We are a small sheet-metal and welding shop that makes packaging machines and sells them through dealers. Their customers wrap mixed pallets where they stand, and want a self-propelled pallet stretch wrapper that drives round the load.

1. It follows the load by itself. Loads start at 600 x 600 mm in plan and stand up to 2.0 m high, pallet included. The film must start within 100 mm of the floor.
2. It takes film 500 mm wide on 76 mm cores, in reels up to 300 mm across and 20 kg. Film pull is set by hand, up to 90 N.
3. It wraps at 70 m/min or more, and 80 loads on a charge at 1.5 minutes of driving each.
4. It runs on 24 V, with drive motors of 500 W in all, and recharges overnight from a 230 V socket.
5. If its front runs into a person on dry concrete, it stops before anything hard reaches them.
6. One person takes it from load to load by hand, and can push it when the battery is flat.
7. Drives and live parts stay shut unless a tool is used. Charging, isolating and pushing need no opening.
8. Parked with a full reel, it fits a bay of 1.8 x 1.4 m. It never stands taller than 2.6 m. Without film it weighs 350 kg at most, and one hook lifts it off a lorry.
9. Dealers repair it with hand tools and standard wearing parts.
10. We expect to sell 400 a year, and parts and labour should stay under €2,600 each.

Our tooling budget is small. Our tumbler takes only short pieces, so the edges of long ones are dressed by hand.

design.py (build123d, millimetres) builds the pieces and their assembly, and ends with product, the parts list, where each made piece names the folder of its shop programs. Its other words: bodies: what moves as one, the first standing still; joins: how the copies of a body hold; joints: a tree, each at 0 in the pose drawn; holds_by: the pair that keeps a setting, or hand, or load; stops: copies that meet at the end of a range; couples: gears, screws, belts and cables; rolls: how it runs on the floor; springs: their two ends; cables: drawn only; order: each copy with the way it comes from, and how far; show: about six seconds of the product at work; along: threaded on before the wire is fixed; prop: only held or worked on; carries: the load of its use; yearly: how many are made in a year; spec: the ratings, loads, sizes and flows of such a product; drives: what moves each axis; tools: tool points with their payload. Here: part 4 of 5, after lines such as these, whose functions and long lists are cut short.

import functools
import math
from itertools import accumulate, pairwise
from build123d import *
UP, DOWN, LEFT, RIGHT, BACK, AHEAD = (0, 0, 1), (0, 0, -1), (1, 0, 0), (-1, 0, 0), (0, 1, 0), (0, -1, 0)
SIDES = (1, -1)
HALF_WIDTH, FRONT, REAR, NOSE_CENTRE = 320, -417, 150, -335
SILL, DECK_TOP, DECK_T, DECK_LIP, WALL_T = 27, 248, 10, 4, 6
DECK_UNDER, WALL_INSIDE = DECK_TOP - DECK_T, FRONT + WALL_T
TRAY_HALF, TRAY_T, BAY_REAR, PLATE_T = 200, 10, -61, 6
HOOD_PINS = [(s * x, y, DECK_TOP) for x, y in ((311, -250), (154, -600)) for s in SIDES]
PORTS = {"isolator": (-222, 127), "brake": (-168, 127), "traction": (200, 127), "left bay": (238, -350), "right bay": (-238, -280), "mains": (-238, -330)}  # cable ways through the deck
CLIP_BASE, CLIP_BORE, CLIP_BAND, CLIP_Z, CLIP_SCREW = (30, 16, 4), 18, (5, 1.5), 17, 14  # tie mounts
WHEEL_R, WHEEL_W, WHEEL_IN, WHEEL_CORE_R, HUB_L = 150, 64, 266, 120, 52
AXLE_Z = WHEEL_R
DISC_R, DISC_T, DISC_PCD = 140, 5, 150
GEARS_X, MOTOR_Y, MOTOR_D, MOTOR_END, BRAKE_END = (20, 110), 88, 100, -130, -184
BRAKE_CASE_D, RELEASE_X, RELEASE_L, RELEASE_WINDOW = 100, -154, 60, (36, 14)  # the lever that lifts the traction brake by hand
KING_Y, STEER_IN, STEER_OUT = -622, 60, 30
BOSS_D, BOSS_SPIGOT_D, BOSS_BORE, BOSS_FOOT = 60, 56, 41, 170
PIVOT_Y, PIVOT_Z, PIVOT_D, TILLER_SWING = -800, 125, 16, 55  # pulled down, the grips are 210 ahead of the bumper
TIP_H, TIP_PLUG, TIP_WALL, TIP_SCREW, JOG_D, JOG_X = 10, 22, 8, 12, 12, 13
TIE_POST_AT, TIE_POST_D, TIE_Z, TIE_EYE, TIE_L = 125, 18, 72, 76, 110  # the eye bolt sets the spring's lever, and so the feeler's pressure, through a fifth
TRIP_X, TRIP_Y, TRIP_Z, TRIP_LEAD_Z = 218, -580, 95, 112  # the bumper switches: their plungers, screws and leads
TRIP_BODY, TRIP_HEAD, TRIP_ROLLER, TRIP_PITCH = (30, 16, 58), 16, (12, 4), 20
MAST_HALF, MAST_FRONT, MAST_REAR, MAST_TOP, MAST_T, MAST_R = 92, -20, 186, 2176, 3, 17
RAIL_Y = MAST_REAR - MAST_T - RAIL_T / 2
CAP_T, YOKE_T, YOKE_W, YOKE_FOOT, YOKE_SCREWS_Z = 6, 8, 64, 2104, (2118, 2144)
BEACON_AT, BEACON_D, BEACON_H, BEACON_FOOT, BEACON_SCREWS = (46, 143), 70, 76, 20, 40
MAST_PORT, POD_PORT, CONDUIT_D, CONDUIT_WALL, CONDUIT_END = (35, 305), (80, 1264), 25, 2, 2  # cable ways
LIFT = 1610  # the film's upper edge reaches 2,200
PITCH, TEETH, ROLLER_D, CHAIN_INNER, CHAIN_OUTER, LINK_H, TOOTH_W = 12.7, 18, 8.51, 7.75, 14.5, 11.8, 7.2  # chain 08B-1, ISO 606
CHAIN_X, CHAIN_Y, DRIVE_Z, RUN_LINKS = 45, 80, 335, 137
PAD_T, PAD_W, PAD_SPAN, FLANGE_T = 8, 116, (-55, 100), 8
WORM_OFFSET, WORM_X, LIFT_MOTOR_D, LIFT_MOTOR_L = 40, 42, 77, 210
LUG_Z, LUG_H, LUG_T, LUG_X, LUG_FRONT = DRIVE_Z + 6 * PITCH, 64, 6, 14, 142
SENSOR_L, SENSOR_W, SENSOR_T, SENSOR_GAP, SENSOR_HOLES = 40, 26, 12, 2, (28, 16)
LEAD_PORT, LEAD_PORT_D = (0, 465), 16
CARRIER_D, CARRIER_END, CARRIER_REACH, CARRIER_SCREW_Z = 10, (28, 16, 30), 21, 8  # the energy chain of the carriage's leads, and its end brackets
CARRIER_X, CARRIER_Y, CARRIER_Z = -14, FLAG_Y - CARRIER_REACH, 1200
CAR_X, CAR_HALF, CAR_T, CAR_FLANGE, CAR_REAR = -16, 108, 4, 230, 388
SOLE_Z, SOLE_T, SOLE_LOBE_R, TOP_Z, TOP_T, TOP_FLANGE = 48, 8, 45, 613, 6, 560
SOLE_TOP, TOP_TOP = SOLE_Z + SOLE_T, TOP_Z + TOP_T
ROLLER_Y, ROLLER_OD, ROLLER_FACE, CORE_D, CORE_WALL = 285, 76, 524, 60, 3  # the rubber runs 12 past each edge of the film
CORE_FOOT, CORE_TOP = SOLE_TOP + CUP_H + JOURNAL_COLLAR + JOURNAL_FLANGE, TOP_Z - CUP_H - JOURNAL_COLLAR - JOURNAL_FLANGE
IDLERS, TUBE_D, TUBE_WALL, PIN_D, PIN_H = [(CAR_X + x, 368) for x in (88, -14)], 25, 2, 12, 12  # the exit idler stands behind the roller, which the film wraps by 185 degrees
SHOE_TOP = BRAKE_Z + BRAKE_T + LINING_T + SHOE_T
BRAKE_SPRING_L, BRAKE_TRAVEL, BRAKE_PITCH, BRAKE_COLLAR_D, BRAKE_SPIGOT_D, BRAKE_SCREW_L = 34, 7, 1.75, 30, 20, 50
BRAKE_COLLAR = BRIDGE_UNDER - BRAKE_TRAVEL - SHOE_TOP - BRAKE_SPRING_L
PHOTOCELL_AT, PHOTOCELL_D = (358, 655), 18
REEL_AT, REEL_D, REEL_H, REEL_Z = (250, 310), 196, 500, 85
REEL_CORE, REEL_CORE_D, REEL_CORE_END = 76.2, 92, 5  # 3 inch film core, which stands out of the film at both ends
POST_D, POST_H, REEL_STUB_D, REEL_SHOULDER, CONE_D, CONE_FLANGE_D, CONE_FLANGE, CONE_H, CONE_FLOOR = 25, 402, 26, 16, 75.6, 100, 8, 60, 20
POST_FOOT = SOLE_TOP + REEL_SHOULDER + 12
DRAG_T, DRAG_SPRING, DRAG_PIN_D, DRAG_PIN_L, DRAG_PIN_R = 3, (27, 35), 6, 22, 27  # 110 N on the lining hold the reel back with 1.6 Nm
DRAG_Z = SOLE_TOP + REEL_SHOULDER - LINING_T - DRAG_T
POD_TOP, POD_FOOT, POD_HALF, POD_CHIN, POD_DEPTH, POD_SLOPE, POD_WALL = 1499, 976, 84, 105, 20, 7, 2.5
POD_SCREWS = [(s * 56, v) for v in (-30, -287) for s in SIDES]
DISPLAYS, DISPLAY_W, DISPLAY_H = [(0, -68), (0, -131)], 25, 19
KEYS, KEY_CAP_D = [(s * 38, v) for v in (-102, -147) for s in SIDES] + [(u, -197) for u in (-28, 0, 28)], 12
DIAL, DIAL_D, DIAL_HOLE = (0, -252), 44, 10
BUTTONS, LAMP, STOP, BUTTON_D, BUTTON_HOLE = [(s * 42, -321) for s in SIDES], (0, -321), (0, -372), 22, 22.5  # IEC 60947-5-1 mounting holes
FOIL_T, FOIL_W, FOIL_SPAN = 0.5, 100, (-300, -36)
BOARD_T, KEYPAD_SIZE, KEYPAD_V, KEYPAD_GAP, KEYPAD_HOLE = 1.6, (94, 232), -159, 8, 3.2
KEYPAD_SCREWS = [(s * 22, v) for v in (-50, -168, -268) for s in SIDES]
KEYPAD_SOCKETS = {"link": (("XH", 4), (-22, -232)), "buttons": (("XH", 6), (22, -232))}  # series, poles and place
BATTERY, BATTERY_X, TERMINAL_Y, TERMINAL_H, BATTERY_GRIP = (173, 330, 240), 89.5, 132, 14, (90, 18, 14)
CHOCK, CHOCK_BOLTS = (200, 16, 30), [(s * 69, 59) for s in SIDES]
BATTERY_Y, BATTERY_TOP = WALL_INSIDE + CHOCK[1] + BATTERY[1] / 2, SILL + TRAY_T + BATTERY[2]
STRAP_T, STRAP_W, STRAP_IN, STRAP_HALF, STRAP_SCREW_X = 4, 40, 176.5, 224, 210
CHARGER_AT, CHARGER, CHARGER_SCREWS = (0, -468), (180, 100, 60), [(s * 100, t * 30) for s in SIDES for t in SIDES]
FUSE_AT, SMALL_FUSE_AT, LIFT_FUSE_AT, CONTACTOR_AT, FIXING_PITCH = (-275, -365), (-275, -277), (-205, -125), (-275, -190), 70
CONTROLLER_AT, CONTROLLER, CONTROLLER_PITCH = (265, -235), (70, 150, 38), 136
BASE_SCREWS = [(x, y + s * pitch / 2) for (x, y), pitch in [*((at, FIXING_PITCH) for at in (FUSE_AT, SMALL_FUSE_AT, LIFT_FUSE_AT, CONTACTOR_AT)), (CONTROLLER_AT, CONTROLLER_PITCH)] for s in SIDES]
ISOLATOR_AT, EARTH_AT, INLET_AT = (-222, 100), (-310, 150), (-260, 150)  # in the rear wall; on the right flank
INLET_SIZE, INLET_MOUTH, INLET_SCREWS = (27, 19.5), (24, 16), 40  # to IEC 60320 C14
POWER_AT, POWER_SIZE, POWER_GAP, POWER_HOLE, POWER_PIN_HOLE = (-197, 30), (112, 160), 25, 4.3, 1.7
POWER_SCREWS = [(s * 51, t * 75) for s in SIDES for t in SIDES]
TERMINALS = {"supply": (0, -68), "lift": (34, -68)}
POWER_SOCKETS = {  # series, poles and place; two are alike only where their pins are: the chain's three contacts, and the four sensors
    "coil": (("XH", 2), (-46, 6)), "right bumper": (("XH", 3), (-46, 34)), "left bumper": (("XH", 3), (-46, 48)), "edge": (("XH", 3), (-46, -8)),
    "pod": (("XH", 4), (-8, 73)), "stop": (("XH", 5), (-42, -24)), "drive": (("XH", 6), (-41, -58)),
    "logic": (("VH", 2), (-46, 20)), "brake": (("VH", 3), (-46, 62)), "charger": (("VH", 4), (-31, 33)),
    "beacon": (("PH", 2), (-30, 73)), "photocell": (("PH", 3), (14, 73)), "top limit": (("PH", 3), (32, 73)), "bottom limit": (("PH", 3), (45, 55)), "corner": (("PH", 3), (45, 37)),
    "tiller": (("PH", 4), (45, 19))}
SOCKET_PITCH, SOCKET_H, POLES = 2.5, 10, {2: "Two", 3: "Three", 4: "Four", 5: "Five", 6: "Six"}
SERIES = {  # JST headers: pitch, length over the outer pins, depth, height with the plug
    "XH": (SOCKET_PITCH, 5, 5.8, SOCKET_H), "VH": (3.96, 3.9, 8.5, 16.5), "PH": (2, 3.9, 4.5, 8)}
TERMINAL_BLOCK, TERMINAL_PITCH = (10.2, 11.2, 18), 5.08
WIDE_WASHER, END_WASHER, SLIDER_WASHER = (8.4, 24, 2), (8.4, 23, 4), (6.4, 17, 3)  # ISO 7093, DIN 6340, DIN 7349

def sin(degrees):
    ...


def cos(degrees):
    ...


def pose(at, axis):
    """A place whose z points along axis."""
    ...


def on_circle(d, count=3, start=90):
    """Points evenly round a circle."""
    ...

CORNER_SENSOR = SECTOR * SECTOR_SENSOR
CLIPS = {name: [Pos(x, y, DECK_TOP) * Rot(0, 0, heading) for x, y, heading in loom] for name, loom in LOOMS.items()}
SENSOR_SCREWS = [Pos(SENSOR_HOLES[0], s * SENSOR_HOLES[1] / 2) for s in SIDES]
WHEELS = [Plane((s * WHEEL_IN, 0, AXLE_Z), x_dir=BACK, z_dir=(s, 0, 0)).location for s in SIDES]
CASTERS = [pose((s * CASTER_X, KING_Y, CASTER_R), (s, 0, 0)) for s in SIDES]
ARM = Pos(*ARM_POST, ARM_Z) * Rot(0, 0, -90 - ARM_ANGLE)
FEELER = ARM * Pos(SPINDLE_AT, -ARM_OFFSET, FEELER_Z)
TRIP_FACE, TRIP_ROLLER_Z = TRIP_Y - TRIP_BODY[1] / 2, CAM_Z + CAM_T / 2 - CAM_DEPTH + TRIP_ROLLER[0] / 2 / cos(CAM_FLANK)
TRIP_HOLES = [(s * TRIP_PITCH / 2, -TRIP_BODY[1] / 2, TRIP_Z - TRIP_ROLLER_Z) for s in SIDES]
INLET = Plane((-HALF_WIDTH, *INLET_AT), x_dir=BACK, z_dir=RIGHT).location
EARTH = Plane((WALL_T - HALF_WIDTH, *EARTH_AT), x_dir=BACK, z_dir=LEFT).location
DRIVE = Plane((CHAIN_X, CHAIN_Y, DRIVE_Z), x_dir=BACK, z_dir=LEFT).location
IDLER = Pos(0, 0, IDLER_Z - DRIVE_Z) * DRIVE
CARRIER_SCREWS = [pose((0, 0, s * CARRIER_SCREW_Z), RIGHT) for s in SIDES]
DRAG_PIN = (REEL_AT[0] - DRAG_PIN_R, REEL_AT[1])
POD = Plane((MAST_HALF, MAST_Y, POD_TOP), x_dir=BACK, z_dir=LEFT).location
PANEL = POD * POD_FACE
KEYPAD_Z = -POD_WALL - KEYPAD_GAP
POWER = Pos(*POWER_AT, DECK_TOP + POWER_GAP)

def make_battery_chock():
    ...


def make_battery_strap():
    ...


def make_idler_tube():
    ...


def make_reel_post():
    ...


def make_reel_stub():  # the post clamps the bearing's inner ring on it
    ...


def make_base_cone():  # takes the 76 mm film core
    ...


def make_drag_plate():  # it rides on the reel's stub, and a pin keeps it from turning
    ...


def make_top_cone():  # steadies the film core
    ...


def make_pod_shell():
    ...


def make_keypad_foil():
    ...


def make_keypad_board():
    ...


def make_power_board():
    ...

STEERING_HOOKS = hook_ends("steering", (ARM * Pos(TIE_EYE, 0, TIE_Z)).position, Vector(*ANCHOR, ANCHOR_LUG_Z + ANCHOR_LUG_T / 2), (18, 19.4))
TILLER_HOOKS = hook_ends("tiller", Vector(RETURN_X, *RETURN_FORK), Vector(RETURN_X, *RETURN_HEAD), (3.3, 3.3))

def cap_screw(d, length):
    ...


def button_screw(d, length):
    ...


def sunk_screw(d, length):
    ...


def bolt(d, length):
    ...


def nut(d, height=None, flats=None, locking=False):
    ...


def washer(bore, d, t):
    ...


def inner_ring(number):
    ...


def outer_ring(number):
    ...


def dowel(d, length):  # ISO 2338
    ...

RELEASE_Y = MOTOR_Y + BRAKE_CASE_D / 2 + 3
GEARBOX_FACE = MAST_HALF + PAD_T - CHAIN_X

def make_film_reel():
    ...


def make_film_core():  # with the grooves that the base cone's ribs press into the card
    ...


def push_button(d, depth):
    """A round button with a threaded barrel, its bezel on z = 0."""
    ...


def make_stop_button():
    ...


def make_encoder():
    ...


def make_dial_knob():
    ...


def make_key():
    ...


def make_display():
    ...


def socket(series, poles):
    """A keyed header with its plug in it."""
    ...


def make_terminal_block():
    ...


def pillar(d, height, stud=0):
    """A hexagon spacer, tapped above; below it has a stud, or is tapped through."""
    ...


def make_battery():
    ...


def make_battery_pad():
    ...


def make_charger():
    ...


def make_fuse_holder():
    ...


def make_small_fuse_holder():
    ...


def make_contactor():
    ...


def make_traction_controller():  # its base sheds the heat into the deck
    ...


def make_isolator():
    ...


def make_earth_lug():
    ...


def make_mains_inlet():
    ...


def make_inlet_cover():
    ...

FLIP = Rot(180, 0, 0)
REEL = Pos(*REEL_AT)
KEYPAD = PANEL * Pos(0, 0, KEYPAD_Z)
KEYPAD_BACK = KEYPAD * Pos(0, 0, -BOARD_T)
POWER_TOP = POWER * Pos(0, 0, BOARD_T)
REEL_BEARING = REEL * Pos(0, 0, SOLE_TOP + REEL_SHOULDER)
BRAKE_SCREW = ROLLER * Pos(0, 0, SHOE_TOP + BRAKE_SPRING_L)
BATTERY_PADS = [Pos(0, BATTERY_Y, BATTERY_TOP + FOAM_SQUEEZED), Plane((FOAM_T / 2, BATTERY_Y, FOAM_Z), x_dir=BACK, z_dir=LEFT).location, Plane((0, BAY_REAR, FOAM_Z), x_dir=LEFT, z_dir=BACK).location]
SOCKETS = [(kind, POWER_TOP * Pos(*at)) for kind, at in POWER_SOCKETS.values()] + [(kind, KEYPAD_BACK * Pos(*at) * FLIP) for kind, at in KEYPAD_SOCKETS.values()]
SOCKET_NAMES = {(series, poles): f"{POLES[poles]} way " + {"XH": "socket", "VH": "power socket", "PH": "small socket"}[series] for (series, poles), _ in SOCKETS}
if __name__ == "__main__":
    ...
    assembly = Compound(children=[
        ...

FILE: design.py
        *[Pos(*at, SOLE_TOP + PIN_H) * make_idler_tube() for at in IDLERS],  # Idler tube
        REEL * Pos(0, 0, POST_FOOT) * make_reel_post(),  # Reel post-1
        REEL * Pos(0, 0, SOLE_Z) * FLIP * button_screw(10, 55),  # Post screw-1
        REEL * Pos(0, 0, SOLE_TOP) * make_reel_stub(),  # Reel stub-1
        REEL * Pos(0, 0, SOLE_TOP) * washer(*DRAG_SPRING, DRAG_Z - SOLE_TOP),  # Drag spring-1
        REEL * Pos(0, 0, DRAG_Z) * make_drag_plate(),  # Drag plate-1
        Pos(*DRAG_PIN, SOLE_Z) * dowel(DRAG_PIN_D, DRAG_PIN_L),  # Drag pin-1
        REEL_BEARING * inner_ring(6004),  # Reel inner ring-1
        REEL_BEARING * outer_ring(6004),  # Reel outer ring-1
        REEL_BEARING * make_base_cone(),  # Base cone-1
        REEL * Pos(0, 0, POST_FOOT + POST_H) * make_top_cone(),  # Top cone-1
        REEL * Pos(0, 0, POST_FOOT + POST_H + CONE_FLOOR) * washer(*WIDE_WASHER),  # Cone washer-1
        REEL * Pos(0, 0, POST_FOOT + POST_H + CONE_FLOOR + WIDE_WASHER[2]) * cap_screw(8, 40),  # Cone screw-1
        REEL * Pos(0, 0, REEL_Z) * make_film_reel(),  # Film reel-1
        REEL * Pos(0, 0, REEL_Z - REEL_CORE_END) * make_film_core(),  # Film core-1

        POD * make_pod_shell(),  # Pod shell-1
        *[PANEL * Pos(*at) * button_screw(4, 8) for at in POD_SCREWS],  # Pod screw
        PANEL * make_keypad_foil(),  # Keypad foil-1
        KEYPAD_BACK * make_keypad_board(),  # Keypad board-1
        *[KEYPAD * Pos(*at) * pillar(3, KEYPAD_GAP) for at in KEYPAD_SCREWS],  # Keypad pillar
        *[PANEL * Pos(*at) * sunk_screw(3, 6) for at in KEYPAD_SCREWS],  # Pillar screw
        *[KEYPAD_BACK * Pos(*at) * FLIP * button_screw(3, 5) for at in KEYPAD_SCREWS],  # Keypad screw
        *[KEYPAD * Pos(*at) * make_key() for at in KEYS],  # Key
        *[KEYPAD * Pos(*at) * make_display() for at in DISPLAYS],  # Display
        KEYPAD * Pos(*DIAL) * make_encoder(),  # Encoder-1
        PANEL * Pos(*DIAL, FOIL_T + 1) * make_dial_knob(),  # Dial knob-1
        *[PANEL * Pos(*at) * push_button(BUTTON_D, 30) for at in BUTTONS],  # Panel button
        PANEL * Pos(*LAMP) * push_button(BUTTON_D, 30),  # Pilot lamp-1
        PANEL * Pos(*STOP) * washer(BUTTON_HOLE, 54, 1),  # Stop ring-1
        PANEL * Pos(*STOP, 1) * make_stop_button(),  # Stop button-1
        *[place * nut(BUTTON_D, 4, 26) for place in [*(PANEL * Pos(*at, -POD_WALL) * FLIP for at in [*BUTTONS, LAMP, STOP]), pose((ISOLATOR_AT[0], REAR, ISOLATOR_AT[1]), BACK)]],  # Panel nut

        *[Pos(s * BATTERY_X, BATTERY_Y, SILL + TRAY_T) * make_battery() for s in SIDES],  # Battery
        Pos(0, WALL_INSIDE, CHOCK_BOLTS[0][1]) * make_battery_chock(),  # Battery chock-1
        *[pose((x, FRONT, z), AHEAD) * bolt(8, 20) for x, z in CHOCK_BOLTS],  # Chock bolt
        Pos(0, BATTERY_Y, DECK_TOP) * make_battery_strap(),  # Battery strap-1
        *[Pos(s * STRAP_SCREW_X, BATTERY_Y, DECK_TOP + STRAP_T) * cap_screw(8, 14) for s in SIDES],  # Strap screw
        *[place * make_battery_pad() for place in BATTERY_PADS],  # Battery pad
        Pos(*CHARGER_AT, DECK_TOP) * make_charger(),  # Charger-1
        *[Pos(*CHARGER_AT, DECK_TOP + 2) * Pos(*at) * button_screw(5, 10) for at in CHARGER_SCREWS],  # Charger screw
        Pos(*FUSE_AT, DECK_TOP) * make_fuse_holder(),  # Main fuse-1
        Pos(*SMALL_FUSE_AT, DECK_TOP) * make_small_fuse_holder(),  # Control fuse-1
        Pos(*LIFT_FUSE_AT, DECK_TOP) * make_small_fuse_holder(),  # Lift fuse-1
        Pos(*CONTACTOR_AT, DECK_TOP) * make_contactor(),  # Contactor-1
        Pos(*CONTROLLER_AT, DECK_TOP) * make_traction_controller(),  # Traction controller-1
        *[Pos(*at, DECK_TOP + 4) * button_screw(5, 12) for at in BASE_SCREWS],  # Base screw
        pose((ISOLATOR_AT[0], REAR - PLATE_T, ISOLATOR_AT[1]), BACK) * make_isolator(),  # Isolator-1
        INLET * make_mains_inlet(),  # Mains inlet-1
        INLET * Pos(0, 0, 3) * make_inlet_cover(),  # Inlet cover-1
        *[INLET * Pos(s * INLET_SCREWS / 2, 0, 3) * button_screw(3, 8) for s in SIDES],  # Inlet screw
        EARTH * Pos(0, 0, -WALL_T) * FLIP * button_screw(5, 16),  # Earth stud-1
        EARTH * make_earth_lug(),  # Earth lug-1
        EARTH * Pos(0, 0, 1) * nut(5, locking=True),  # Earth nut-1
        POWER * make_power_board(),  # Power board-1
        *[POWER * Pos(*at, -POWER_GAP) * pillar(4, POWER_GAP, 6) for at in POWER_SCREWS],  # Power pillar
        *[POWER_TOP * Pos(*at) * button_screw(4, 8) for at in POWER_SCREWS],  # Power board screw
        *[POWER_TOP * Pos(*at) * make_terminal_block() for at in TERMINALS.values()],  # Terminal block
        *[place * socket(*kind) for kind, place in SOCKETS if kind == ("XH", 2)],  # Two way socket
        *[place * socket(*kind) for kind, place in SOCKETS if kind == ("XH", 3)],  # Three way socket
        *[place * socket(*kind) for kind, place in SOCKETS if kind == ("XH", 4)],  # Four way socket
        *[place * socket(*kind) for kind, place in SOCKETS if kind == ("XH", 5)],  # Five way socket
        *[place * socket(*kind) for kind, place in SOCKETS if kind == ("XH", 6)],  # Six way socket
        *[place * socket(*kind) for kind, place in SOCKETS if kind == ("VH", 2)],  # Two way power socket
        *[place * socket(*kind) for kind, place in SOCKETS if kind == ("VH", 3)],  # Three way power socket
        *[place * socket(*kind) for kind, place in SOCKETS if kind == ("VH", 4)],  # Four way power socket
        *[place * socket(*kind) for kind, place in SOCKETS if kind == ("PH", 2)],  # Two way small socket
        *[place * socket(*kind) for kind, place in SOCKETS if kind == ("PH", 3)],  # Three way small socket
        *[place * socket(*kind) for kind, place in SOCKETS if kind == ("PH", 4)],  # Four way small socket
    ])


BLUE, SHELL_GREY, ZINC, BLACK, BLACK_STEEL = "#23336e paint", "#e2e4df plastic", "zinc steel", "black plastic", "blackened steel"
S235, S355, FREE_CUTTING, ALUMINIUM, ACETAL = "mild steel S235", "structural steel S355", "free-cutting steel 11SMnPb30", "aluminium 6061-T6", "acetal (POM)"


def made(material, finish, *names, **more):
    return {name: {"folder": name.lower().replace(" ", "_"), "material": material, "finish": finish, **more} for name in names}


def standard(size, *names, **more):
    return {name: {"bought": size, **more} for name in names}


def unit(what, finish, grams, *threads, material="steel"):
    return {"bought": what, "finish": finish, "material": material, "grams": grams, **({"threads": list(threads)} if threads else {})}


def thread(d, start, end, male=False, pitch=None):
    return {"male": male, "d": d, "pitch": pitch or {3: 0.5, 4: 0.7, 5: 0.8, 6: 1, 8: 1.25, 10: 1.5, 12: 1.75}[d], "from": list(start), "to": list(end)}


def axial(d, start, end, male=False, pitch=None):
    return thread(d, (0, 0, start), (0, 0, end), male, pitch)


def copies(name, last, first=1, step=1):
    return [f"{name}-{k}" for k in range(first, last + 1, step)]


def first(*names):
    return [f"{name}-1" for name in names]


def joined(kind, host, *others):
    return [[other, host, kind] for other in others]


def paired(kind, these, those):
    return [[a, b, kind] for a, b in zip(these, those)]


def put(what, way=None, travel=None, **more):
    return {"put": [what] if isinstance(what, str) else what, **({"from": list(way), "travel": travel} if way is not None else {}), **more}


def group(name, *steps):
    return {"group": name, "steps": list(steps)}


def hinge(name, on, at, axis, **more):
    return {"name": name, "type": "hinge", "on": on, "moves": name, "at": list(at), "axis": list(axis), **more}


def bearing(name, k):
    return [f"{name} inner ring-{k}", f"{name} outer ring-{k}"]


def toward(place, x=0, y=0, z=0):
    """A direction of a place, in the product's frame."""
    return tuple((place * Pos(x, y, z)).position - place.position)


def cable(d, colour, *way):
    """A cable through these points, with its corners rounded; a body's name among them says what carries the points that follow."""
    body, stations = "frame", []
    for item in way:
        body = item if isinstance(item, str) else body
        stations += [] if isinstance(item, str) else [(body, Vector(item))]
    ways = [(b - a).normalized() for (_, a), (_, b) in pairwise(stations)]
    through = [[*stations[0], ways[0]]]
    for k in range(1, len(ways)):
        (_, a), (body, corner), (_, b) = stations[k - 1 : k + 2]
        turn = math.radians(ways[k - 1].get_angle(ways[k]))
        reach = min(max(5 * d * math.tan(turn / 2), d), *((p - corner).length * (0.95 if end else 0.49) for p, end in ((a, k == 1), (b, k == len(ways) - 1))))
        through += [[body, corner - ways[k - 1] * reach, ways[k - 1]], [body, corner + ways[k] * reach, ways[k]]]
    return {"d": d, "finish": f"{colour} rubber", "through": [*through, [*stations[-1], ways[-1]]]}


def plug(name, rise=32):
    """The start of a lead at a socket of the power board."""
    (series, _), at = POWER_SOCKETS[name]
    return [(POWER_TOP * Pos(*at, z)).position for z in (SERIES[series][-1], SOCKET_H + rise)]


def terminal(name, side, reach=30):
    """The start of a lead at a terminal block of the power board."""
    x, y = TERMINALS[name]
    at = (POWER_TOP * Pos(x + side * TERMINAL_PITCH / 2, y - TERMINAL_BLOCK[1] / 2, 6)).position
    return at, at + Vector(0, -reach, 0)


def in_loom(name, u, v, count=None):
    """A lead's way through the first mounts of a loom, so far to the left of their middle and above it."""
    return [(clip * Pos(x, u, CLIP_Z + v)).position for clip in CLIPS[name][:count] for x in (-15, 15)]


def in_pod(at, depth):
    return (PANEL * Pos(*at, -depth)).position


def stud(k, *offsets):
    """Points so far from the top of a stud of the traction controller, counted from the front."""
    return [(CONTROLLER_AT[0] + x, CONTROLLER_AT[1] + 24 * (k - 1.5) + y, DECK_TOP + CONTROLLER[2] + z) for x, y, z in offsets]


def into_mast(k):
    """The way through the mast's lower port: in its middle."""
    y, z = [(0, 0), *on_circle(16, 6)][k]
    return [(x, MAST_PORT[0] + y, MAST_PORT[1] + z) for x in (-125, -58)]


def to_pod(s):
    """Up the duct of the fixed leads, and through the lead tube."""
    return [(-55, 50 + 10 * s, 420), (-55, POD_PORT[0] + 4 * s, POD_PORT[1]), (MAST_HALF + 17, POD_PORT[0] + 4 * s, POD_PORT[1])]


def to_bumper(side, s):
    """Down through the deck into a side bay, and out through the front wall to a bumper switch."""
    return [(*PORTS[f"{side} bay"], 200), (s * TRIP_X, -375, TRIP_LEAD_Z), (s * TRIP_X, TRIP_FACE + TRIP_BODY[1], TRIP_LEAD_Z)]


def loop(y, top=0):
    """The energy chain's way from its fixed end down and up to the slide, or that of a lead in it."""
    fixed, foot = MAST_T - MAST_HALF + CARRIER_REACH, LUG_Z - 70
    return [(fixed, CARRIER_Y + y, CARRIER_Z + top), "carriage", (fixed, CARRIER_Y + y, foot), (CARRIER_X, CARRIER_Y + y, foot), (CARRIER_X, CARRIER_Y + y, LUG_Z + top)]


def to_carriage(s):
    """Up the duct, over its lower sheet, through the energy chain and through the slide."""
    return [(-68, 70 + 5 * s, 420), (-68, 70 + 5 * s, CARRIER_Z + 40), *loop(2.2 * s, 40), *[(LEAD_PORT[0] + 2.5 * s, y, LEAD_PORT[1]) for y in (165, 228)]]


ALONG_ARM, OUT_OF_PANEL, POST_Z = toward(ARM, x=1), toward(PANEL, z=1), BATTERY_TOP + TERMINAL_H / 2
INTO_PANEL, FRONT_POST, REAR_POST = toward(PANEL, z=-1), BATTERY_Y - TERMINAL_Y, BATTERY_Y + TERMINAL_Y
SOCKET_END = BOARD_T + SOCKET_H - KEYPAD_Z
POD_LEADS = [(KEYPAD_SOCKETS["buttons"][1], 2 * SOCKET_PITCH * k, at, 30) for k, at in ((1, BUTTONS[0]), (-1, LAMP))]
POWER_KINDS = [kind for kind, _ in POWER_SOCKETS.values()]
POWER_PLUGS = [*copies("Terminal block", 2), *(copy for kind, name in SOCKET_NAMES.items() for copy in copies(name, POWER_KINDS.count(kind)))]
KEYPAD_PLUGS, KEYPAD_PARTS = ["Four way socket-2", "Six way socket-2"], [*copies("Key", len(KEYS)), *copies("Display", 2), "Encoder-1"]
TRANSAXLE = "transaxle: 24 V 350 W motor, 27:1 reducer with differential, 10 Nm 25 W spring brake with hand release"
GEARMOTOR = "worm gearbox 100:1, self-locking, with 24 V 150 W motor"
REAR_WHEEL, FRONT_WHEEL, FEELER_WHEEL = "drive wheel 300 x 64, keyed bore 20", "rubber wheel 200 x 50", "ribbed pneumatic wheel 320 x 115, 2 bar"
IDLER_SPROCKET, FILM = "idler sprocket 08B-1, 18 teeth, with ball bearing", "stretch film 500 wide on a 76 core"

product = {
    "name": "Self-propelled pallet stretch wrapper",
    "yearly": 400,
    "pieces": {
        **made(S235, BLUE, "Deck", "Skirt", "Battery tray", "Bulkhead", "Guide plate", "Rear wall", "Axle hanger", "Nose rib", "Nose band", "Anchor lug", "Hood pin", "Wheel guard", "Bumper lug", "Trip bracket", "Head tube", "Spring lug",
               "Fork front", "Fork cheek", "Tiller tube", "Tiller sleeve", "Grip loop", "Feeler arm", "Arm sleeve", "Mast foot", "Mast left", "Mast right", "Seam strip", "Guide rail", "Chain guard", "Guard strip",
               "Lead tube", "Lead guard", "Mast hatch", "Motor pad", "Pod wedge", "Mast cap", "Cap yoke", "Lifting eye", "Slide plate", "Chain arm", "Chain anchor", "Limit flag", "Carriage back", "Carriage sole", "Carriage top", "Head cover"),
        **made(S355, BLUE, "Steering boss", "Head plate", "Kingpin", "Front axle", "Arm post", "Arm stub", "Tie post"),
        **made(S235, ZINC, "Saddle", "Battery strap", "Idler bracket", "Slider plate", "Brake shoe", "Brake bridge", "Drag plate", "Reel post", "Roller core", "Lower journal", "Upper journal", "Switch plate"),
        **made(S355, ZINC, "Stop lever"),
        **made("spring steel", "black paint", "Bumper strip"),
        **made(S235, "black paint", "Battery chock"),
        **made(S235, BLACK_STEEL, "Brake wheel"),
        **made("steel C45", BLACK_STEEL, "Tiller pin"),
        **made(FREE_CUTTING, ZINC, "Kingpin spacer", "Kingpin sleeve", "Front spacer", "Feeler spacer", "Feeler spindle", "Idler pin", "Reel stub"),
        **made(FREE_CUTTING, ZINC, "Brake screw", threads=[axial(12, BRAKE_COLLAR + 3, BRAKE_COLLAR + BRAKE_SCREW_L, male=True)]),
        **made(ALUMINIUM, "aluminium", "Bearing cup", "Idler tube", "Base cone"),
        **made(ACETAL, BLACK, "Top cone", "Tiller cap", "Trip cam"),
        **made(ACETAL, "#e8e2cc plastic", "Slider"),
        **made("ABS", SHELL_GREY, "Hood", "Pod shell"),
        **made("ABS", "#2b2926 plastic", "Wheel disc"),
        **made("PET", "#eceeec plastic", "Keypad foil"),
        **made("foam", "#2b2926 rubber", "Bumper pad"),
        **made("rubber EPDM", "#d9d6c8 rubber", "Roller sleeve"),
        **made("phenolic laminate", "#5a3d26 plastic", "Brake lining"),  # a resin-bonded friction sheet
        **made("spring steel", ZINC, "Steering spring", "Brake spring"),
        **made("spring steel", BLACK_STEEL, "Tiller spring"),
        **made("FR4", "green plastic", "Power board", "Keypad board"),
        **made(S235, BLUE, "Hood lug"),
        **made(ALUMINIUM, "aluminium", "Hood block"),

        # screws without a lock nut have a thread-locking patch
        **standard("ISO4762 M6x12", "Bridge screw"), **standard("ISO4762 M6x14", "Gearmotor screw"), **standard("ISO4762 M6x50", "Slider screw"), **standard("ISO4762 M8x12", "Carriage screw"),
        **standard("ISO4762 M8x14", "Saddle screw", "Strap screw"), **standard("ISO4762 M8x30", "Lug stud", finish=ZINC), **standard("ISO4762 M8x35", "Fork stud", finish=ZINC),
        **standard("ISO4762 M8x40", "Cone screw"), **standard("ISO4762 M8x45", "Chain adjuster"),
        **standard("ISO7380 M3x5", "Keypad screw"), **standard("ISO7380 M3x8", "Inlet screw"), **standard("ISO7380 M4x8", "Pod screw", "Power board screw", finish=BLACK_STEEL), **standard("ISO7380 M4x8", "Hatch screw", finish=ZINC),
        **standard("ISO7380 M4x10", "Tiller cap screw", finish=BLACK_STEEL), **standard("ISO7380 M4x12", "Carrier screw", "Limit switch screw", finish=BLACK_STEEL),
        **standard("ISO7380 M4x16", "Bumper switch screw"), **standard("ISO7380 M5x8", "Cover screw"), **standard("ISO7380 M5x10", "Charger screw"), **standard("ISO7380 M5x12", "Base screw", "Mount screw", "Switch plate screw"),
        **standard("ISO7380 M5x16", "Idler pin screw", "Beacon screw", "Cam screw"), **standard("ISO7380 M5x16", "Earth stud", finish=ZINC), **standard("ISO7380 M6x12", "Top plate screw", finish=ZINC),
        **standard("ISO7380 M8x12", "Yoke screw", "Bumper screw", finish=ZINC), **standard("ISO7380 M8x16", "End screw", finish=ZINC), **standard("ISO7380 M8x20", "Arm screw"),
        **standard("ISO7380 M8x80", "Tiller screw", finish=ZINC), **standard("ISO7380 M10x55", "Post screw"), **standard("ISO7380 M5x20", "Hood screw", finish=ZINC),
        **standard("ISO10642 M3x6", "Pillar screw"), **standard("ISO10642 M4x12", "Corner switch screw"), **standard("ISO10642 M5x16", "Disc screw", "Cup screw", finish=BLACK_STEEL), **standard("ISO4026 M8x30", "Jack screw"),
        **standard("ISO2338 8x24", "Mast dowel"), **standard("ISO2338 6x22", "Drag pin"), **standard("DIN1587 M10", "Tie cap", finish=ZINC),
        **standard("ISO4017 M8x20", "Chock bolt", finish=ZINC), **standard("ISO4017 M10x25", "Mast bolt"), **standard("ISO4017 M16x50", "Idler bolt"),
        **standard("ISO4032 M8", "Stud nut", finish=ZINC), **standard("ISO4032 M10", "Tie nut", finish=ZINC), **standard("ISO4032 M12", "Bridge nut", finish=ZINC),
        **standard("ISO4032 M20", "Spindle nut", finish=ZINC), **standard("ISO4035 M12", "Knob nut"), **standard("CLINCH M4", "Clinch nut"),
        **standard("ISO7040 M5", "Earth nut"), **standard("ISO7040 M8", "Tiller nut"), **standard("ISO7040 M12", "Pivot nut"), **standard("ISO7040 M16", "Kingpin nut", "Idler nut"),
        **standard("ISO7089 M10", "Mast washer"), **standard("ISO7089 M12", "Pivot washer"), **standard("ISO7089 M16", "Kingpin washer"), **standard("ISO7089 M20", "Spindle washer", finish=ZINC),
        **standard("BEARING 6005", "Kingpin inner ring", "Kingpin outer ring", "Roller inner ring", "Roller outer ring"), **standard("BEARING 6204", "Front inner ring", "Front outer ring"),
        **standard("BEARING 6203", "Feeler inner ring", "Feeler outer ring"), **standard("BEARING 6004", "Reel inner ring", "Reel outer ring"), **standard("BEARING 608", "Idler inner ring", "Idler outer ring"),

        "End washer": unit("hardened washer DIN 6340 8.4 x 23 x 4", ZINC, 11),
        "Hood washer": unit("large washer DIN 440 5.5 x 18 x 2", ZINC, 3.6),
        "Slider washer": unit("thick washer DIN 7349 6.4 x 17 x 3", ZINC, 5),
        **{f"{name} washer": unit("wide washer ISO 7093 8.4 x 24 x 2", ZINC, 6) for name in ("Cone", "Bumper", "Yoke")},
        "Drag spring": unit("crest-to-crest wave spring 35 x 27, free length 19, 110 N at 10", "steel", 12),
        "Wheel key": unit("parallel key DIN 6885 A 6 x 6 x 36", "steel", 10),
        "Sprocket key": unit("parallel key DIN 6885 A 6 x 6 x 20", "steel", 5),
        "Cable bushing": unit("nylon snap bushing for a 30 hole", BLACK, 3, material="PA6"),
        "Lead bushing": unit("nylon snap bushing for a 16 hole", BLACK, 1, material="PA6"),
        "Skirt bushing": unit("nylon snap bushing for a 16 hole in a 6 wall", BLACK, 1, material="PA6"),
        "Kingpin bush": unit("flanged nylon bush 7 x 9 x 10", BLACK, 0.5, material="PA6"),
        "Tie mount": unit("screw mount for M5, with its cable tie", BLACK, 3, material="PA6"),
        "Tiller insert": unit("open ribbed tube insert for 60 x 2", BLACK, 9, material="HDPE"),
        "Tiller bush": unit("flanged bronze bush 16 x 20", "bronze", 12, material="phosphor bronze"),
        "Steering stop": unit("steel stop 25 x 20 with a rubber face, M8 stud", "black rubber", 45, axial(8, 0, -DECK_T, male=True)),
        "Lift buffer": unit("rubber buffer 25 x 10 on a steel base, M6 stud", "black rubber", 14, axial(6, 0, -CAP_T, male=True)),
        "Arm plug": unit("ribbed tube plug for 45 x 2.5", BLACK, 9, material="HDPE"),
        "Tie rod": unit("eye bolt DIN 444 M10 x 110, 8.8", ZINC, 78, thread(10, (TIE_L, 0, 0), (14, 0, 0), male=True)),
        "Feeler knob": unit("conical knob 36 with M8 stud", BLACK, 50, axial(8, 0, -15, male=True), material="bakelite"),
        "Brake knob": unit("star knob 60, M12", BLACK, 60, axial(12, 0, 20), material="bakelite"),
        "Transaxle": unit(TRANSAXLE, "aluminium", 14100, thread(8, (RELEASE_X, RELEASE_Y, 0), (RELEASE_X, RELEASE_Y - 14, 0)), material="aluminium"),
        "Brake lever": unit("lever with handle 60, M8 stud", "#c0281e plastic", 35, axial(8, 0, -12, male=True)),
        "Half shaft": unit(TRANSAXLE, "steel", 300, axial(8, HUB_L, HUB_L - 22)),
        "Rear wheel": unit(REAR_WHEEL, "black paint", 4600, *[thread(5, (*at, WHEEL_W), (*at, WHEEL_W - 14)) for at in on_circle(DISC_PCD)], material="cast iron"),
        "Rear tyre": unit(REAR_WHEEL, "#2b2926 rubber", 1900, material="rubber"),
        "Front wheel": unit(FRONT_WHEEL, "#1c1b19 paint", 1100, material="aluminium"),
        "Front tyre": unit(FRONT_WHEEL, "#45443f rubber", 850, material="rubber"),
        "Feeler rim": unit(FEELER_WHEEL, "#c4c8c6 paint", 850),
        "Feeler tyre": unit(FEELER_WHEEL, "#35322d rubber", 1450, material="rubber"),
        "Lift gearmotor": unit(GEARMOTOR, "aluminium", 5200, material="aluminium"),
        "Lift shaft": unit(GEARMOTOR, "steel", 390, axial(8, -TOOTH_W / 2, 18 - TOOTH_W / 2)),
        "Drive sprocket": unit("sprocket 08B-1, 18 teeth, keyed bore 18", "steel", 470),
        "Idler sprocket": unit(IDLER_SPROCKET, "steel", 230),
        "Idler sprocket ring": unit(IDLER_SPROCKET, "steel", 35),
        "Chain": unit("roller chain 08B-1, ISO 606", BLACK_STEEL, 2600),
        "Film reel": {**unit(FILM, "#f4f4f0 plastic", 10800, material="LDPE"), "prop": True},
        "Film core": {**unit(FILM, "#cdbf9a paint", 700, material="card"), "prop": True},
        "Battery": unit("sealed lead-acid battery 12 V 110 Ah, AGM", "#3a3d40 plastic", 35000, material="ABS"),
        "Battery pad": unit("self-adhesive foam strip 40 x 6", "black rubber", 10, material="foam"),
        "Charger": unit("battery charger 230 V to 24 V 12 A, earthed, fused, with automatic cut-off and drive-inhibit contact", "aluminium", 1500, material="aluminium"),
        "Main fuse": unit("bolt-down fuse 50 A 32 V in its holder", BLACK, 60, material="PA6"),
        "Control fuse": unit("blade fuse 5 A 32 V in its holder", BLACK, 25, material="PA6"),
        "Lift fuse": unit("blade fuse 15 A 32 V in its holder", BLACK, 25, material="PA6"),
        "Traction controller": unit("motor controller 24 V, 30 A rated, 70 A peak, with speed and current limits, ramps and creep in reverse", "#3a3d40 plastic", 450, material="aluminium"),
        "Contactor": unit("DC contactor 80 A, coil 24 V 5 W", BLACK, 380, material="PA6"),
        "Isolator": unit("battery isolator switch 100 A", "#c0281e plastic", 130, axial(BUTTON_D, 0, 20, male=True, pitch=1), material="PA6"),
        "Mains inlet": unit("appliance inlet IEC 60320 C14, 250 V 10 A, with insulating boot", BLACK, 15, material="PA6"),
        "Inlet cover": unit("dust cover for an inlet IEC 60320 C14", "black rubber", 5, material="silicone"),
        "Earth lug": unit("toothed ring terminal M5 for the earth wire", "brass", 1, material="brass"),
        "Beacon": unit("amber LED flashing beacon 24 V 2 W", "#e0621c plastic", 110, *[thread(5, (s * BEACON_SCREWS / 2, 0, 0), (s * BEACON_SCREWS / 2, 0, 12)) for s in SIDES], material="PC"),

        "Proximity switch": unit("inductive proximity switch 24 V PNP, range 4", "#e0b020 plastic", 25, *[thread(4, at.position, at.position + Vector(0, 0, SENSOR_T)) for at in SENSOR_SCREWS], material="PA6"),
        "Bumper switch": unit("limit switch with roller plunger, normally closed, positive opening at 3, travel 5, 24 V 3 A, IP67", "#3a3d40 plastic", 110,
                              *[thread(4, at, Vector(at) + Vector(0, TRIP_BODY[1], 0)) for at in TRIP_HOLES], material="zinc"),
        "Safety edge": unit("safety edge 14 x 25, normally closed, positive opening, 24 V 2 A, self-adhesive, mitred to a ring", "black rubber", 210, material="rubber"),
        "Carrier bracket": unit("end bracket of an energy chain 10 high, bend radius 27", BLACK, 12, *[thread(4, at.position, at.position + Vector(10, 0, 0)) for at in CARRIER_SCREWS], material="PA6"),
        "Photocell": unit("diffuse photocell M18, 24 V PNP, range 1 m", BLACK, 40, axial(PHOTOCELL_D, 0, -45, male=True, pitch=1), material="PA6"),
        "Photocell nut": unit("lock nut M18 x 1", ZINC, 6, axial(PHOTOCELL_D, 0, 4, pitch=1)),
        "Drive button": unit("push button 12 mm, 24 V 2 A, with screw terminals", BLACK, 8, axial(JOG_D, 0, -14, male=True, pitch=1), material="PA6"),
        "Panel button": unit("push button 22 mm, 24 V 3 A", "#b9bdbd plastic", 30, axial(BUTTON_D, 0, -30, male=True, pitch=1), material="PA6"),
        "Pilot lamp": unit("LED pilot lamp 22 mm, 5 V 12 mA", "white plastic", 20, axial(BUTTON_D, 0, -30, male=True, pitch=1), material="PC"),
        "Stop button": unit("emergency stop button 22 mm, mushroom 40, latching, 24 V 3 A", "#d2341c plastic", 55, axial(BUTTON_D, 0, -38, male=True, pitch=1), material="PA6"),
        "Stop ring": unit("yellow ring 54 for an emergency stop", "#e8d23c plastic", 3, material="PC"),
        "Panel nut": unit("panel nut M22 x 1", ZINC, 6, axial(BUTTON_D, 0, 4, pitch=1)),
        "Key": unit("tactile switch 12 x 12 with round cap", "#5d9c92 plastic", 2, material="PA6"),
        "Display": unit("two-digit LED display, red", "#7a1c24 plastic", 4, material="PC"),
        "Encoder": unit("rotary encoder EC11, flatted shaft", "steel", 6),
        "Dial knob": unit("push-on dial 44 for a flatted 6 shaft", "#d4d6d2 plastic", 10, material="ABS"),
        "Keypad pillar": unit("hexagon spacer M3 x 8, tapped through", "brass", 1.3, axial(3, 0, KEYPAD_GAP), material="brass"),
        "Power pillar": unit("hexagon spacer M4 x 25 with stud", "brass", 5.5, axial(4, POWER_GAP, 2), axial(4, 0, -6, male=True), material="brass"),
        "Terminal block": unit("two-pole screw terminal MKDS 3, pitch 5.08, 24 A, for 2.5 mm2", "#2f8a4a plastic", 4, material="PA6"),
        **{name: unit(f"keyed header JST {series} with plug, {poles} poles, pitch {SERIES[series][0]}", "white plastic", {"XH": 0.3, "VH": 0.8, "PH": 0.15}[series] * poles, material="PA6")
           for (series, poles), name in SOCKET_NAMES.items()},
    },

    "bodies": {
        "frame": ["Deck-1"],
        **{f"{side} wheel": [f"{name}-{k}" for name in ("Half shaft", "Wheel key", "Rear wheel", "Rear tyre", "Wheel disc", "End washer", "End screw")] + copies("Disc screw", 3 * k, 3 * k - 2)
           for k, side in ((1, "left"), (2, "right"))},
        "steering": [*first("Head tube", "Head plate", "Kingpin", "Front axle", "Spring lug", "Arm post", "Arm stub", "Kingpin sleeve", "Kingpin spacer", "Stop lever", "Kingpin washer", "Kingpin nut", "Feeler arm",
                            "Arm sleeve", "Tie post", "Arm plug", "Tie rod", "Tie cap", "Feeler spindle", "Feeler knob", "Tiller spring", "Steering spring", "Lead bushing"),
                     *copies("Kingpin inner ring", 2), *copies("Front inner ring", 4), *copies("Feeler inner ring", 2), *copies("Front spacer", 2), "Feeler spacer-1", *copies("Kingpin bush", 2),
                     *copies("End washer", 5, 3), *copies("End screw", 5, 3), *copies("Tiller bush", 2),
                     "Lug stud-1", "Stud nut-3", *copies("Arm screw", 3), *copies("Tie nut", 2), *copies("Spindle washer", 2), *copies("Spindle nut", 2)],
        **{f"{side} front wheel": [f"Front wheel-{k}", f"Front tyre-{k}", *copies("Front outer ring", 2 * k, 2 * k - 1)] for k, side in ((1, "left"), (2, "right"))},
        "tiller": [*first("Fork front", "Tiller pin", "Pivot washer", "Pivot nut", "Tiller tube", "Tiller insert", "Tiller cap", "Tiller cap screw", "Fork stud"),
                   *copies("Stud nut", 2), *copies("Fork cheek", 2), *copies("Tiller sleeve", 3), *copies("Grip loop", 2), *copies("Tiller screw", 3), *copies("Tiller nut", 3), *copies("Drive button", 2)],
        "feeler": [*first("Feeler rim", "Feeler tyre"), *copies("Feeler outer ring", 2)],
        "drive sprocket": [*first("Lift shaft", "Sprocket key", "Drive sprocket"), "End washer-6", "End screw-6"],
        "idler sprocket": ["Idler sprocket-1"],
        "carriage": [*first("Slide plate", "Chain arm", "Chain anchor", "Limit flag", "Carriage back", "Carriage sole", "Carriage top", "Safety edge", "Brake shoe", "Brake spring", "Brake bridge", "Bridge nut",
                            "Head cover", "Photocell", "Photocell nut", "Reel post", "Post screw", "Reel stub", "Reel inner ring", "Top cone", "Cone washer", "Cone screw", "Drag spring", "Drag plate", "Drag pin"),
                     *copies("Brake lining", 2), *copies("Slider plate", 4), "Carrier bracket-2", *copies("Carrier screw", 4, 3), "Lead bushing-6",
                     *copies("Slider", 4), *copies("Slider washer", 8), *copies("Slider screw", 8), *copies("Lead bushing", 4, 2), *copies("Carriage screw", 4), *copies("Top plate screw", 2), *copies("Bearing cup", 2), *copies("Cup screw", 8),
                     *copies("Roller outer ring", 2), *copies("Bridge screw", 2), *copies("Cover screw", 2), *copies("Idler pin", 4), *copies("Idler pin screw", 4), *copies("Idler inner ring", 4)],
        "brake roller": [*first("Roller core", "Roller sleeve", "Lower journal", "Upper journal", "Brake wheel"), *copies("Roller inner ring", 2)],
        "brake screw": first("Brake screw", "Knob nut", "Brake knob"),
        **{f"{side} idler": [f"Idler tube-{k}", *copies("Idler outer ring", 2 * k, 2 * k - 1)] for k, side in ((1, "entry"), (2, "exit"))},
        "reel": first("Base cone", "Reel outer ring", "Film reel", "Film core"),
    },

    "joins": [  # the welds are MIG fillets
        *joined("weld", "Deck-1", *first("Skirt", "Battery tray", "Bulkhead", "Rear wall", "Steering boss", "Nose rib"), *copies("Guide plate", 2), *copies("Axle hanger", 2), *copies("Nose band", 2), *copies("Hood pin", len(HOOD_PINS)),
                *copies("Hood lug", 2), *copies("Wheel guard", 2)),
        *joined("weld", "Skirt-1", *first("Battery tray", "Nose rib", "Anchor lug"), *copies("Guide plate", 2), *copies("Bumper lug", 2), *copies("Trip bracket", 2)),
        *joined("weld", "Battery tray-1", "Bulkhead-1", *copies("Guide plate", 2)),
        *joined("weld", "Steering boss-1", "Nose rib-1"),
        *joined("weld", "Head tube-1", *first("Head plate", "Front axle")),
        *joined("weld", "Head plate-1", *first("Kingpin", "Spring lug", "Arm post")),
        *joined("weld", "Arm post-1", "Arm stub-1"),
        *joined("weld", "Fork front-1", *copies("Fork cheek", 2)),
        *joined("weld", "Tiller tube-1", *copies("Grip loop", 2), *copies("Tiller sleeve", 3)),
        *joined("weld", "Feeler arm-1", "Tie post-1", "Arm sleeve-1"),
        *joined("weld", "Mast left-1", *first("Guide rail", "Seam strip", "Mast foot", "Motor pad", "Pod wedge", "Chain guard", "Guard strip", "Lead tube")),
        *joined("weld", "Chain guard-1", "Lead tube-1", *copies("Lead guard", 2)),
        *joined("weld", "Mast right-1", "Guide rail-2", *first("Seam strip", "Mast foot")),
        *joined("weld", "Mast cap-1", *first("Cap yoke", "Lifting eye")),
        *joined("weld", "Slide plate-1", *first("Chain arm", "Limit flag")),
        *joined("weld", "Chain arm-1", "Chain anchor-1"),
        *joined("weld", "Carriage sole-1", "Carriage back-1"),
        *joined("weld", "Brake bridge-1", "Bridge nut-1"),
        *joined("press", "Roller core-1", *first("Lower journal", "Upper journal")),
        *joined("clamp", "Transaxle-1", *copies("Saddle", 2)),
        *joined("press", "Steering boss-1", *copies("Kingpin outer ring", 2)),
        *joined("press", "Kingpin-1", *copies("Kingpin bush", 2)),
        *paired("press", copies("Front outer ring", 4), [f"Front wheel-{k}" for k in (1, 1, 2, 2)]),
        *joined("press", "Feeler rim-1", *copies("Feeler outer ring", 2)),
        *paired("press", copies("Roller outer ring", 2), copies("Bearing cup", 2)),
        *paired("press", copies("Roller inner ring", 2), first("Lower journal", "Upper journal")),
        *paired("press", copies("Idler outer ring", 4), [f"Idler tube-{k}" for k in (1, 1, 2, 2)]),
        *paired("press", copies("Idler inner ring", 4), copies("Idler pin", 4)),
        *paired("press", first("Reel outer ring", "Reel inner ring", "Dial knob"), first("Base cone", "Reel stub", "Encoder")),
        *joined("press", "Head tube-1", *copies("Tiller bush", 2)),
        *joined("press", "Deck-1", *copies("Mast dowel", 2)),
        *paired("press", first("Drag pin", "Inlet cover"), first("Carriage sole", "Mains inlet")),
        *joined("press", "Pod wedge-1", *copies("Clinch nut", 4)),
        *joined("press", "Mast left-1", *copies("Clinch nut", 8, 5)),
        # the bushings, the plug and the insert grip by barbs or ribs that aren't drawn
        *paired("press", copies("Cable bushing", 7), ["Deck-1"] * 6 + ["Mast right-1"]),
        *paired("press", copies("Lead bushing", 6), first("Head tube", "Slide plate", "Carriage back", "Carriage top", "Mast cap", "Carriage sole")),
        *joined("press", "Skirt-1", *copies("Skirt bushing", 2)),
        *paired("press", first("Arm plug", "Tiller insert"), first("Feeler arm", "Tiller tube")),
        *paired("glue", first("Bumper pad", "Brake lining", "Keypad foil", "Roller sleeve"), first("Bumper strip", "Brake shoe", "Pod shell", "Roller core")),
        *paired("glue", ["Safety edge-1", "Brake lining-2"], first("Carriage sole", "Drag plate")),
        *paired("glue", copies("Battery pad", 3), first("Battery strap", "Battery", "Bulkhead")),
        *joined("glue", "Hood-1", *copies("Hood block", 2)),
        *joined("rests", "Base cone-1", "Film core-1"),
        *joined("solder", "Power board-1", *POWER_PLUGS),
        *joined("solder", "Keypad board-1", *KEYPAD_PLUGS, *KEYPAD_PARTS),
    ],

    "joints": [
        *[hinge(f"{side} wheel", "frame", place.position, LEFT) for side, place in zip(("left", "right"), WHEELS)],
        # the spring turns the head until the feeler meets the pallet, which isn't drawn
        hinge("steering", "frame", (0, KING_Y, BOSS_FOOT), UP, range=[-STEER_IN, STEER_OUT], holds_by="load"),
        *[hinge(f"{side} front wheel", "steering", place.position, LEFT) for side, place in zip(("left", "right"), CASTERS)],
        hinge("tiller", "steering", (0, PIVOT_Y, PIVOT_Z), LEFT, range=[0, TILLER_SWING], holds_by="hand"),
        hinge("feeler", "steering", FEELER.position, UP),  # its height is set through 90 by the two nuts, and is no joint here
        {"name": "lift", "type": "slide", "on": "frame", "moves": "carriage", "at": [0, RAIL_Y, LUG_Z], "axis": UP, "range": [0, LIFT]},
        hinge("drive sprocket", "frame", DRIVE.position, LEFT),
        hinge("idler sprocket", "frame", IDLER.position, LEFT),
        hinge("brake roller", "carriage", (CAR_X, ROLLER_Y, CORE_FOOT), UP),
        {"name": "brake screw", "type": "screw", "on": "carriage", "moves": "brake screw", "at": BRAKE_SCREW.position, "axis": UP, "pitch": BRAKE_PITCH,
         "range": [s * 360 * BRAKE_TRAVEL / BRAKE_PITCH for s in (-1, 1)], "holds_by": first("Brake screw", "Bridge nut")},
        *[hinge(f"{side} idler", "carriage", (*at, SOLE_TOP + PIN_H), UP) for side, at in zip(("entry", "exit"), IDLERS)],
        hinge("reel", "carriage", REEL_BEARING.position, UP),
    ],
    "stops": [{"joint": joint, "at": at, "between": pair} for joint, at, pair in (
        ("steering", -STEER_IN, ["Stop lever-1", "Steering stop-1"]), ("steering", STEER_OUT, ["Stop lever-1", "Steering stop-2"]),
        ("tiller", 0, first("Fork cheek", "Head plate")), ("tiller", TILLER_SWING, first("Fork cheek", "Head plate")),
        ("lift", 0, first("Slider", "Lift buffer")), ("lift", LIFT, ["Slider-3", "Lift buffer-2"]))],
    "couples": [
        {"follows": "drive sprocket", "drive": "lift", "ratio": 360 / (TEETH * PITCH), "between": first("Drive sprocket", "Chain anchor"), "belt": "Chain-1"},
        {"follows": "idler sprocket", "drive": "drive sprocket", "between": first("Idler sprocket", "Drive sprocket"), "belt": "Chain-1"},
    ],
    "springs": [
        {"copy": "Steering spring-1", "from": ["steering", STEERING_HOOKS[0]], "to": ["frame", STEERING_HOOKS[1]]},
        {"copy": "Tiller spring-1", "from": ["tiller", TILLER_HOOKS[0]], "to": ["steering", TILLER_HOOKS[1]]},
        {"copy": "Brake spring-1", "from": ["carriage", [CAR_X, ROLLER_Y, SHOE_TOP]], "to": ["brake screw", BRAKE_SCREW.position]},
    ],
    "rolls": {"along": AHEAD, "wheels": [["left wheel", "Rear tyre-1"], ["right wheel", "Rear tyre-2"], ["left front wheel", "Front tyre-1"], ["right front wheel", "Front tyre-2"]]},
    # A trip cuts the brake's current at once. The brake (1,800 N) bites within 25 ms and outdoes the tyres, which hold 1,130 to 1,300 N on dry concrete;
    # with 15 to trip and the hoop's own work the cart stands after 172 to 185 from 70 m/min, the controller's cap, and after 150 from 60
    "drives": [  # 350 W at 2,300 rpm through 27:1 gives 35 Nm for both wheels and 80 m/min; 150 W at 2,300 rpm through 100:1, at 45 %, gives 750 N and 5.2 m/min
        {"joint": "left wheel", "by": ["Transaxle-1", "Half shaft-1"], "rated": 17.5, "peak": 50, "speed": 510, "brake": True, "with": "right wheel"},
        {"joint": "right wheel", "by": ["Transaxle-1", "Half shaft-2"], "rated": 17.5, "peak": 50, "speed": 510, "brake": True, "with": "left wheel"},
        {"joint": "lift", "by": first("Lift gearmotor", "Lift shaft"), "rated": 750, "peak": 1500, "speed": 87, "brake": True},
    ],
    "tools": [{"on": "Base cone-1", "at": [*REEL_AT, REEL_Z + REEL_H / 2], "payload_kg": 20}],
    "carries": [{"on": ["Base cone-1"], "newtons": 200}],
    "spec": {"grams": 310000, "volts": 24, "watts": 500,
             "work": [{"drive": "lift", "by": "motor", "out": "lift", "travel": LIFT, "newtons": 320, "rated": 750}]},

    # Rails
    #   230 V, 2 A: inlet to charger, with its earth on a stud of the chassis; no current of the 24 V rails passes the inlet
    #   24 V battery: two 12 V 110 Ah in series, 50 A main fuse, isolator; charged with 12 A, in 6 mm2
    #   24 V drives: from the isolator through the contactor, 26 A rated and 66 A peak, in 10 mm2, to the traction controller; and through the 15 A lift fuse, in 2.5 mm2, to terminal "supply"
    #   24 V control: from the isolator through the 5 A control fuse and the power board's 3 A fuse
    #   24 V armed: from the control rail through the charger's inhibit contact (socket "charger") and the stop button (socket "stop", a screened lead of its own with ground between its cores)
    #   24 V latched: from there through both bumper switches (sockets "bumper"), the safety edge (socket "edge") and relay K3, which holds itself; once it has dropped, only the reset button picks it up.
    #     Each core of these leads has a grounded screen of its own, so that a crushed lead blows the fuse and bridges nothing
    #   24 V safe, 0.3 A, for contactor and traction controller, and 24 V release, 1 A, for the brake: each from the latched rail, or for as long as the reset button is held; U2 won't start while that is stuck.
    #     Driving ahead and lowering need the latched rail, so a tripped cart can only creep back and raise its carriage; the stop button cuts all
    #   5 V logic: from the power board's converter, 0.3 A, to both boards
    # Loads and inputs
    #   traction motor, 18 A and 50 A peak: the traction controller, 2 x 4 mm2; socket "drive" gives it its key and speed, and U2 switches its two direction lines (Q8, Q10), of which reverse locks out forward.
    #     Both are off when the key comes up. Its ramps of 0.5 m/s2 keep the front wheels down with the reel at the top
    #     Its top speed is set to 70 m/min, and U2 asks for 60 from switch-on until a dry floor is chosen on the panel
    #   lift motor, 8 A and 16 A peak: relays K1 and K2 and MOSFET Q3, terminal "lift", 2 x 1.5 mm2; U2 reads its current from shunt R3 through amplifier U3, 0.2 V an ampere
    #   traction brake, 1 A from the release rail, so that it closes when that is cut: Q4, socket "brake"
    #   contactor coil, 0.2 A from the safe rail: Q5, socket "coil"; both coils run down into clamp diodes, and drop out fast
    #   beacon: Q6, socket "beacon"; buzzer: Q7, on the board
    #   the tiller's buttons are signals only, fed through a resistor in screened cores, and have no way to the safety chain
    #   keys, dial, displays, start button, pilot lamp: on the keypad board, which talks to U2 through socket "pod"
    "cables": [
        cable(8, "black", (9 - BATTERY_X, REAR_POST, POST_Z), (BATTERY_X - 9, REAR_POST, POST_Z)),
        cable(8, "red", (-BATTERY_X - 9, FRONT_POST, POST_Z), (-190, FRONT_POST, POST_Z), (-230, FUSE_AT[1] - 16, 276), (FUSE_AT[0] + 4, FUSE_AT[1] - 16, 276)),
        cable(8, "red", (FUSE_AT[0], FUSE_AT[1] + 20, 276), (FUSE_AT[0], -322, 276), (FUSE_AT[0], -280, 345), (-250, -60, 365), (-228, 127, 365), (-228, 127, 205), (-234, 104, 160), (-234, 104, 104)),
        cable(8, "red", (-210, 104, 104), (-210, 104, 160), (-216, 127, 205), (-216, 127, 378), (-230, -60, 378), (CONTACTOR_AT[0], CONTACTOR_AT[1] - 16, 378), (CONTACTOR_AT[0], CONTACTOR_AT[1] - 16, 314)),
        # only the batteries' own leads lie over their hatch: the others run round it, in the rear loom and the right one
        cable(8, "red", (CONTACTOR_AT[0] + 4, CONTACTOR_AT[1] + 16, 310), (-222, CONTACTOR_AT[1] + 16, 310), (-210, -116, 330), (-206, -48, 330), (-140, -46, 322), (-104, -45, 269.8), *in_loom("rear", 0, 4.8),
              (240, -172, 298), *stud(1, (-22, 28, 10), (-3, 3, -2))),
        cable(8, "black", (BATTERY_X, FRONT_POST + 9, POST_Z), (BATTERY_X, -310, POST_Z), *stud(0, (-36, -36, -2), (-3, -3, -3))),
        *[cable(5, colour, *stud(k, (0, 0, 0), (0, 0, 34), (8 * k - 60, 14, 34)), (205 + 8 * k, -120, 320), (205 + 8 * k, 60, 310), *[(185 + 6 * k, PORTS["traction"][1] + 7 * (k - 2.5), z) for z in (310, 218)], (-40, 78 + 6 * k, 218),
                (MOTOR_END + 45, 78 + 6 * k, 208)) for k, colour in ((2, "red"), (3, "black"))],
        cable(5, "grey", *plug("drive", 52), (-135, -36, 337), (-102, -39, 265.5), *in_loom("rear", 6.2, 0.5), (250, -170, 328), *stud(1.5, (24, 0, 42), (24, 0, 0))),
        cable(4, "red", (CONTACTOR_AT[0], CONTACTOR_AT[1] + 20, 310), (CONTACTOR_AT[0], LIFT_FUSE_AT[1] - 16, 310), *[(LIFT_FUSE_AT[0], LIFT_FUSE_AT[1] - 16, z) for z in (298, 272)]),
        cable(4, "red", *terminal("supply", -1), (LIFT_FUSE_AT[0], -92, 268), (LIFT_FUSE_AT[0], LIFT_FUSE_AT[1] + 20, 268)),
        cable(4, "black", *terminal("supply", 1), (-194, -74, 312), (-186, -46, 312), (-146, -45, 312), (-110, -45, 263.5), *in_loom("rear", 0, -1.5),
              (238, -176, 286), *stud(0, (-27, 28, 0), (-3, 3, -2))),
        cable(6, "red", (-CHARGER[0] / 2, -455, 285), (-150, -455, 285), (-235, -400, 295), (-250, FUSE_AT[1] + 16, 276), (FUSE_AT[0] + 4, FUSE_AT[1] + 16, 276)),
        cable(6, "black", (CHARGER[0] / 2, -455, 285), (135, -455, 285), (135, FRONT_POST, POST_Z), (BATTERY_X + 9, FRONT_POST, POST_Z)),
        cable(6, "grey", (INLET * Pos(0, 0, -22)).position, (PORTS["mains"][0], *INLET_AT), (*PORTS["mains"], 200), (*PORTS["mains"], 310), (-190, -400, 310), (-140, -500, 285), (-CHARGER[0] / 2, -500, 285)),
        cable(3, "#9bb52a", *[(INLET * Pos(-9, 0, z)).position for z in (-22, -40)], *[(EARTH * Pos(14, 0, z)).position for z in (34, 1)]),
        cable(4, "grey", *plug("charger", 98), (-232, -70, 352), (-232, -108, 268), *in_loom("right", 4, 3, 3), (-194, -376, 268), (-182, -412, 276), (-140, -478, 274), (-CHARGER[0] / 2, -478, 274)),
        cable(4, "black", *plug("brake", 44), (*PORTS["brake"], 315), (*PORTS["brake"], 215), (-166, MOTOR_Y + BRAKE_CASE_D / 2 * sin(35), AXLE_Z + BRAKE_CASE_D / 2 * cos(35))),
        *[cable(3, colour, *terminal("lift", s, 13 - 2 * s), (-138, -56.6 + 2 * s, 268), (-112, -45 + 2 * s, 258.5), *in_loom("rear", 2 * s, -6.5, 3), (186, -45 + 2 * s, 258.5), (204 - 2 * s, -30 + 2 * s, 262),
                *[(x, -110 + 3 * s, DRIVE_Z + WORM_OFFSET) for x in (210, CHAIN_X + GEARBOX_FACE + FLANGE_T + WORM_X + LIFT_MOTOR_D / 2)]) for s, colour in zip(SIDES, ("red", "black"))],
        cable(4, "grey", *plug("coil", 48), (-252, -104, 322), (-252, -140, 290), (CONTACTOR_AT[0], -145, 285), (CONTACTOR_AT[0], CONTACTOR_AT[1] + 27, 285)),
        cable(3, "red", *plug("logic", 54), (-255, -60, 338), (-248, -240, 330), (-250, SMALL_FUSE_AT[1] - 16, 268), (SMALL_FUSE_AT[0] + 4, SMALL_FUSE_AT[1] - 16, 268)),
        cable(3, "red", (SMALL_FUSE_AT[0], SMALL_FUSE_AT[1] + 16, 272), (SMALL_FUSE_AT[0], SMALL_FUSE_AT[1] + 16, 309), (CONTACTOR_AT[0], CONTACTOR_AT[1] - 20, 309)),
        cable(4, "grey", *plug("right bumper", 62), (-243, -70, 340), (-243, -106, 262), *in_loom("right", -4, -3, 2), (-241, -276, 262), *to_bumper("right", -1)),
        cable(4, "grey", *plug("left bumper", 92), (-135, -54, 360), (-102, -52, 265.5), *in_loom("rear", -6.2, 0.5), (231, -170, 296), (231, -300, 300), (*PORTS["left bay"], 300), *to_bumper("left", 1)),
        cable(4, "grey", *plug("corner", 58), (-225, -60, 345), (-226, -104, 262), *in_loom("right", 4, -3), *[(CORNER_SENSOR * Pos(*at)).position for at in ((SENSOR_L - 5, 30, 40), (SENSOR_L - 5, 0, 40), (SENSOR_L - 5, 0, SENSOR_T))]),
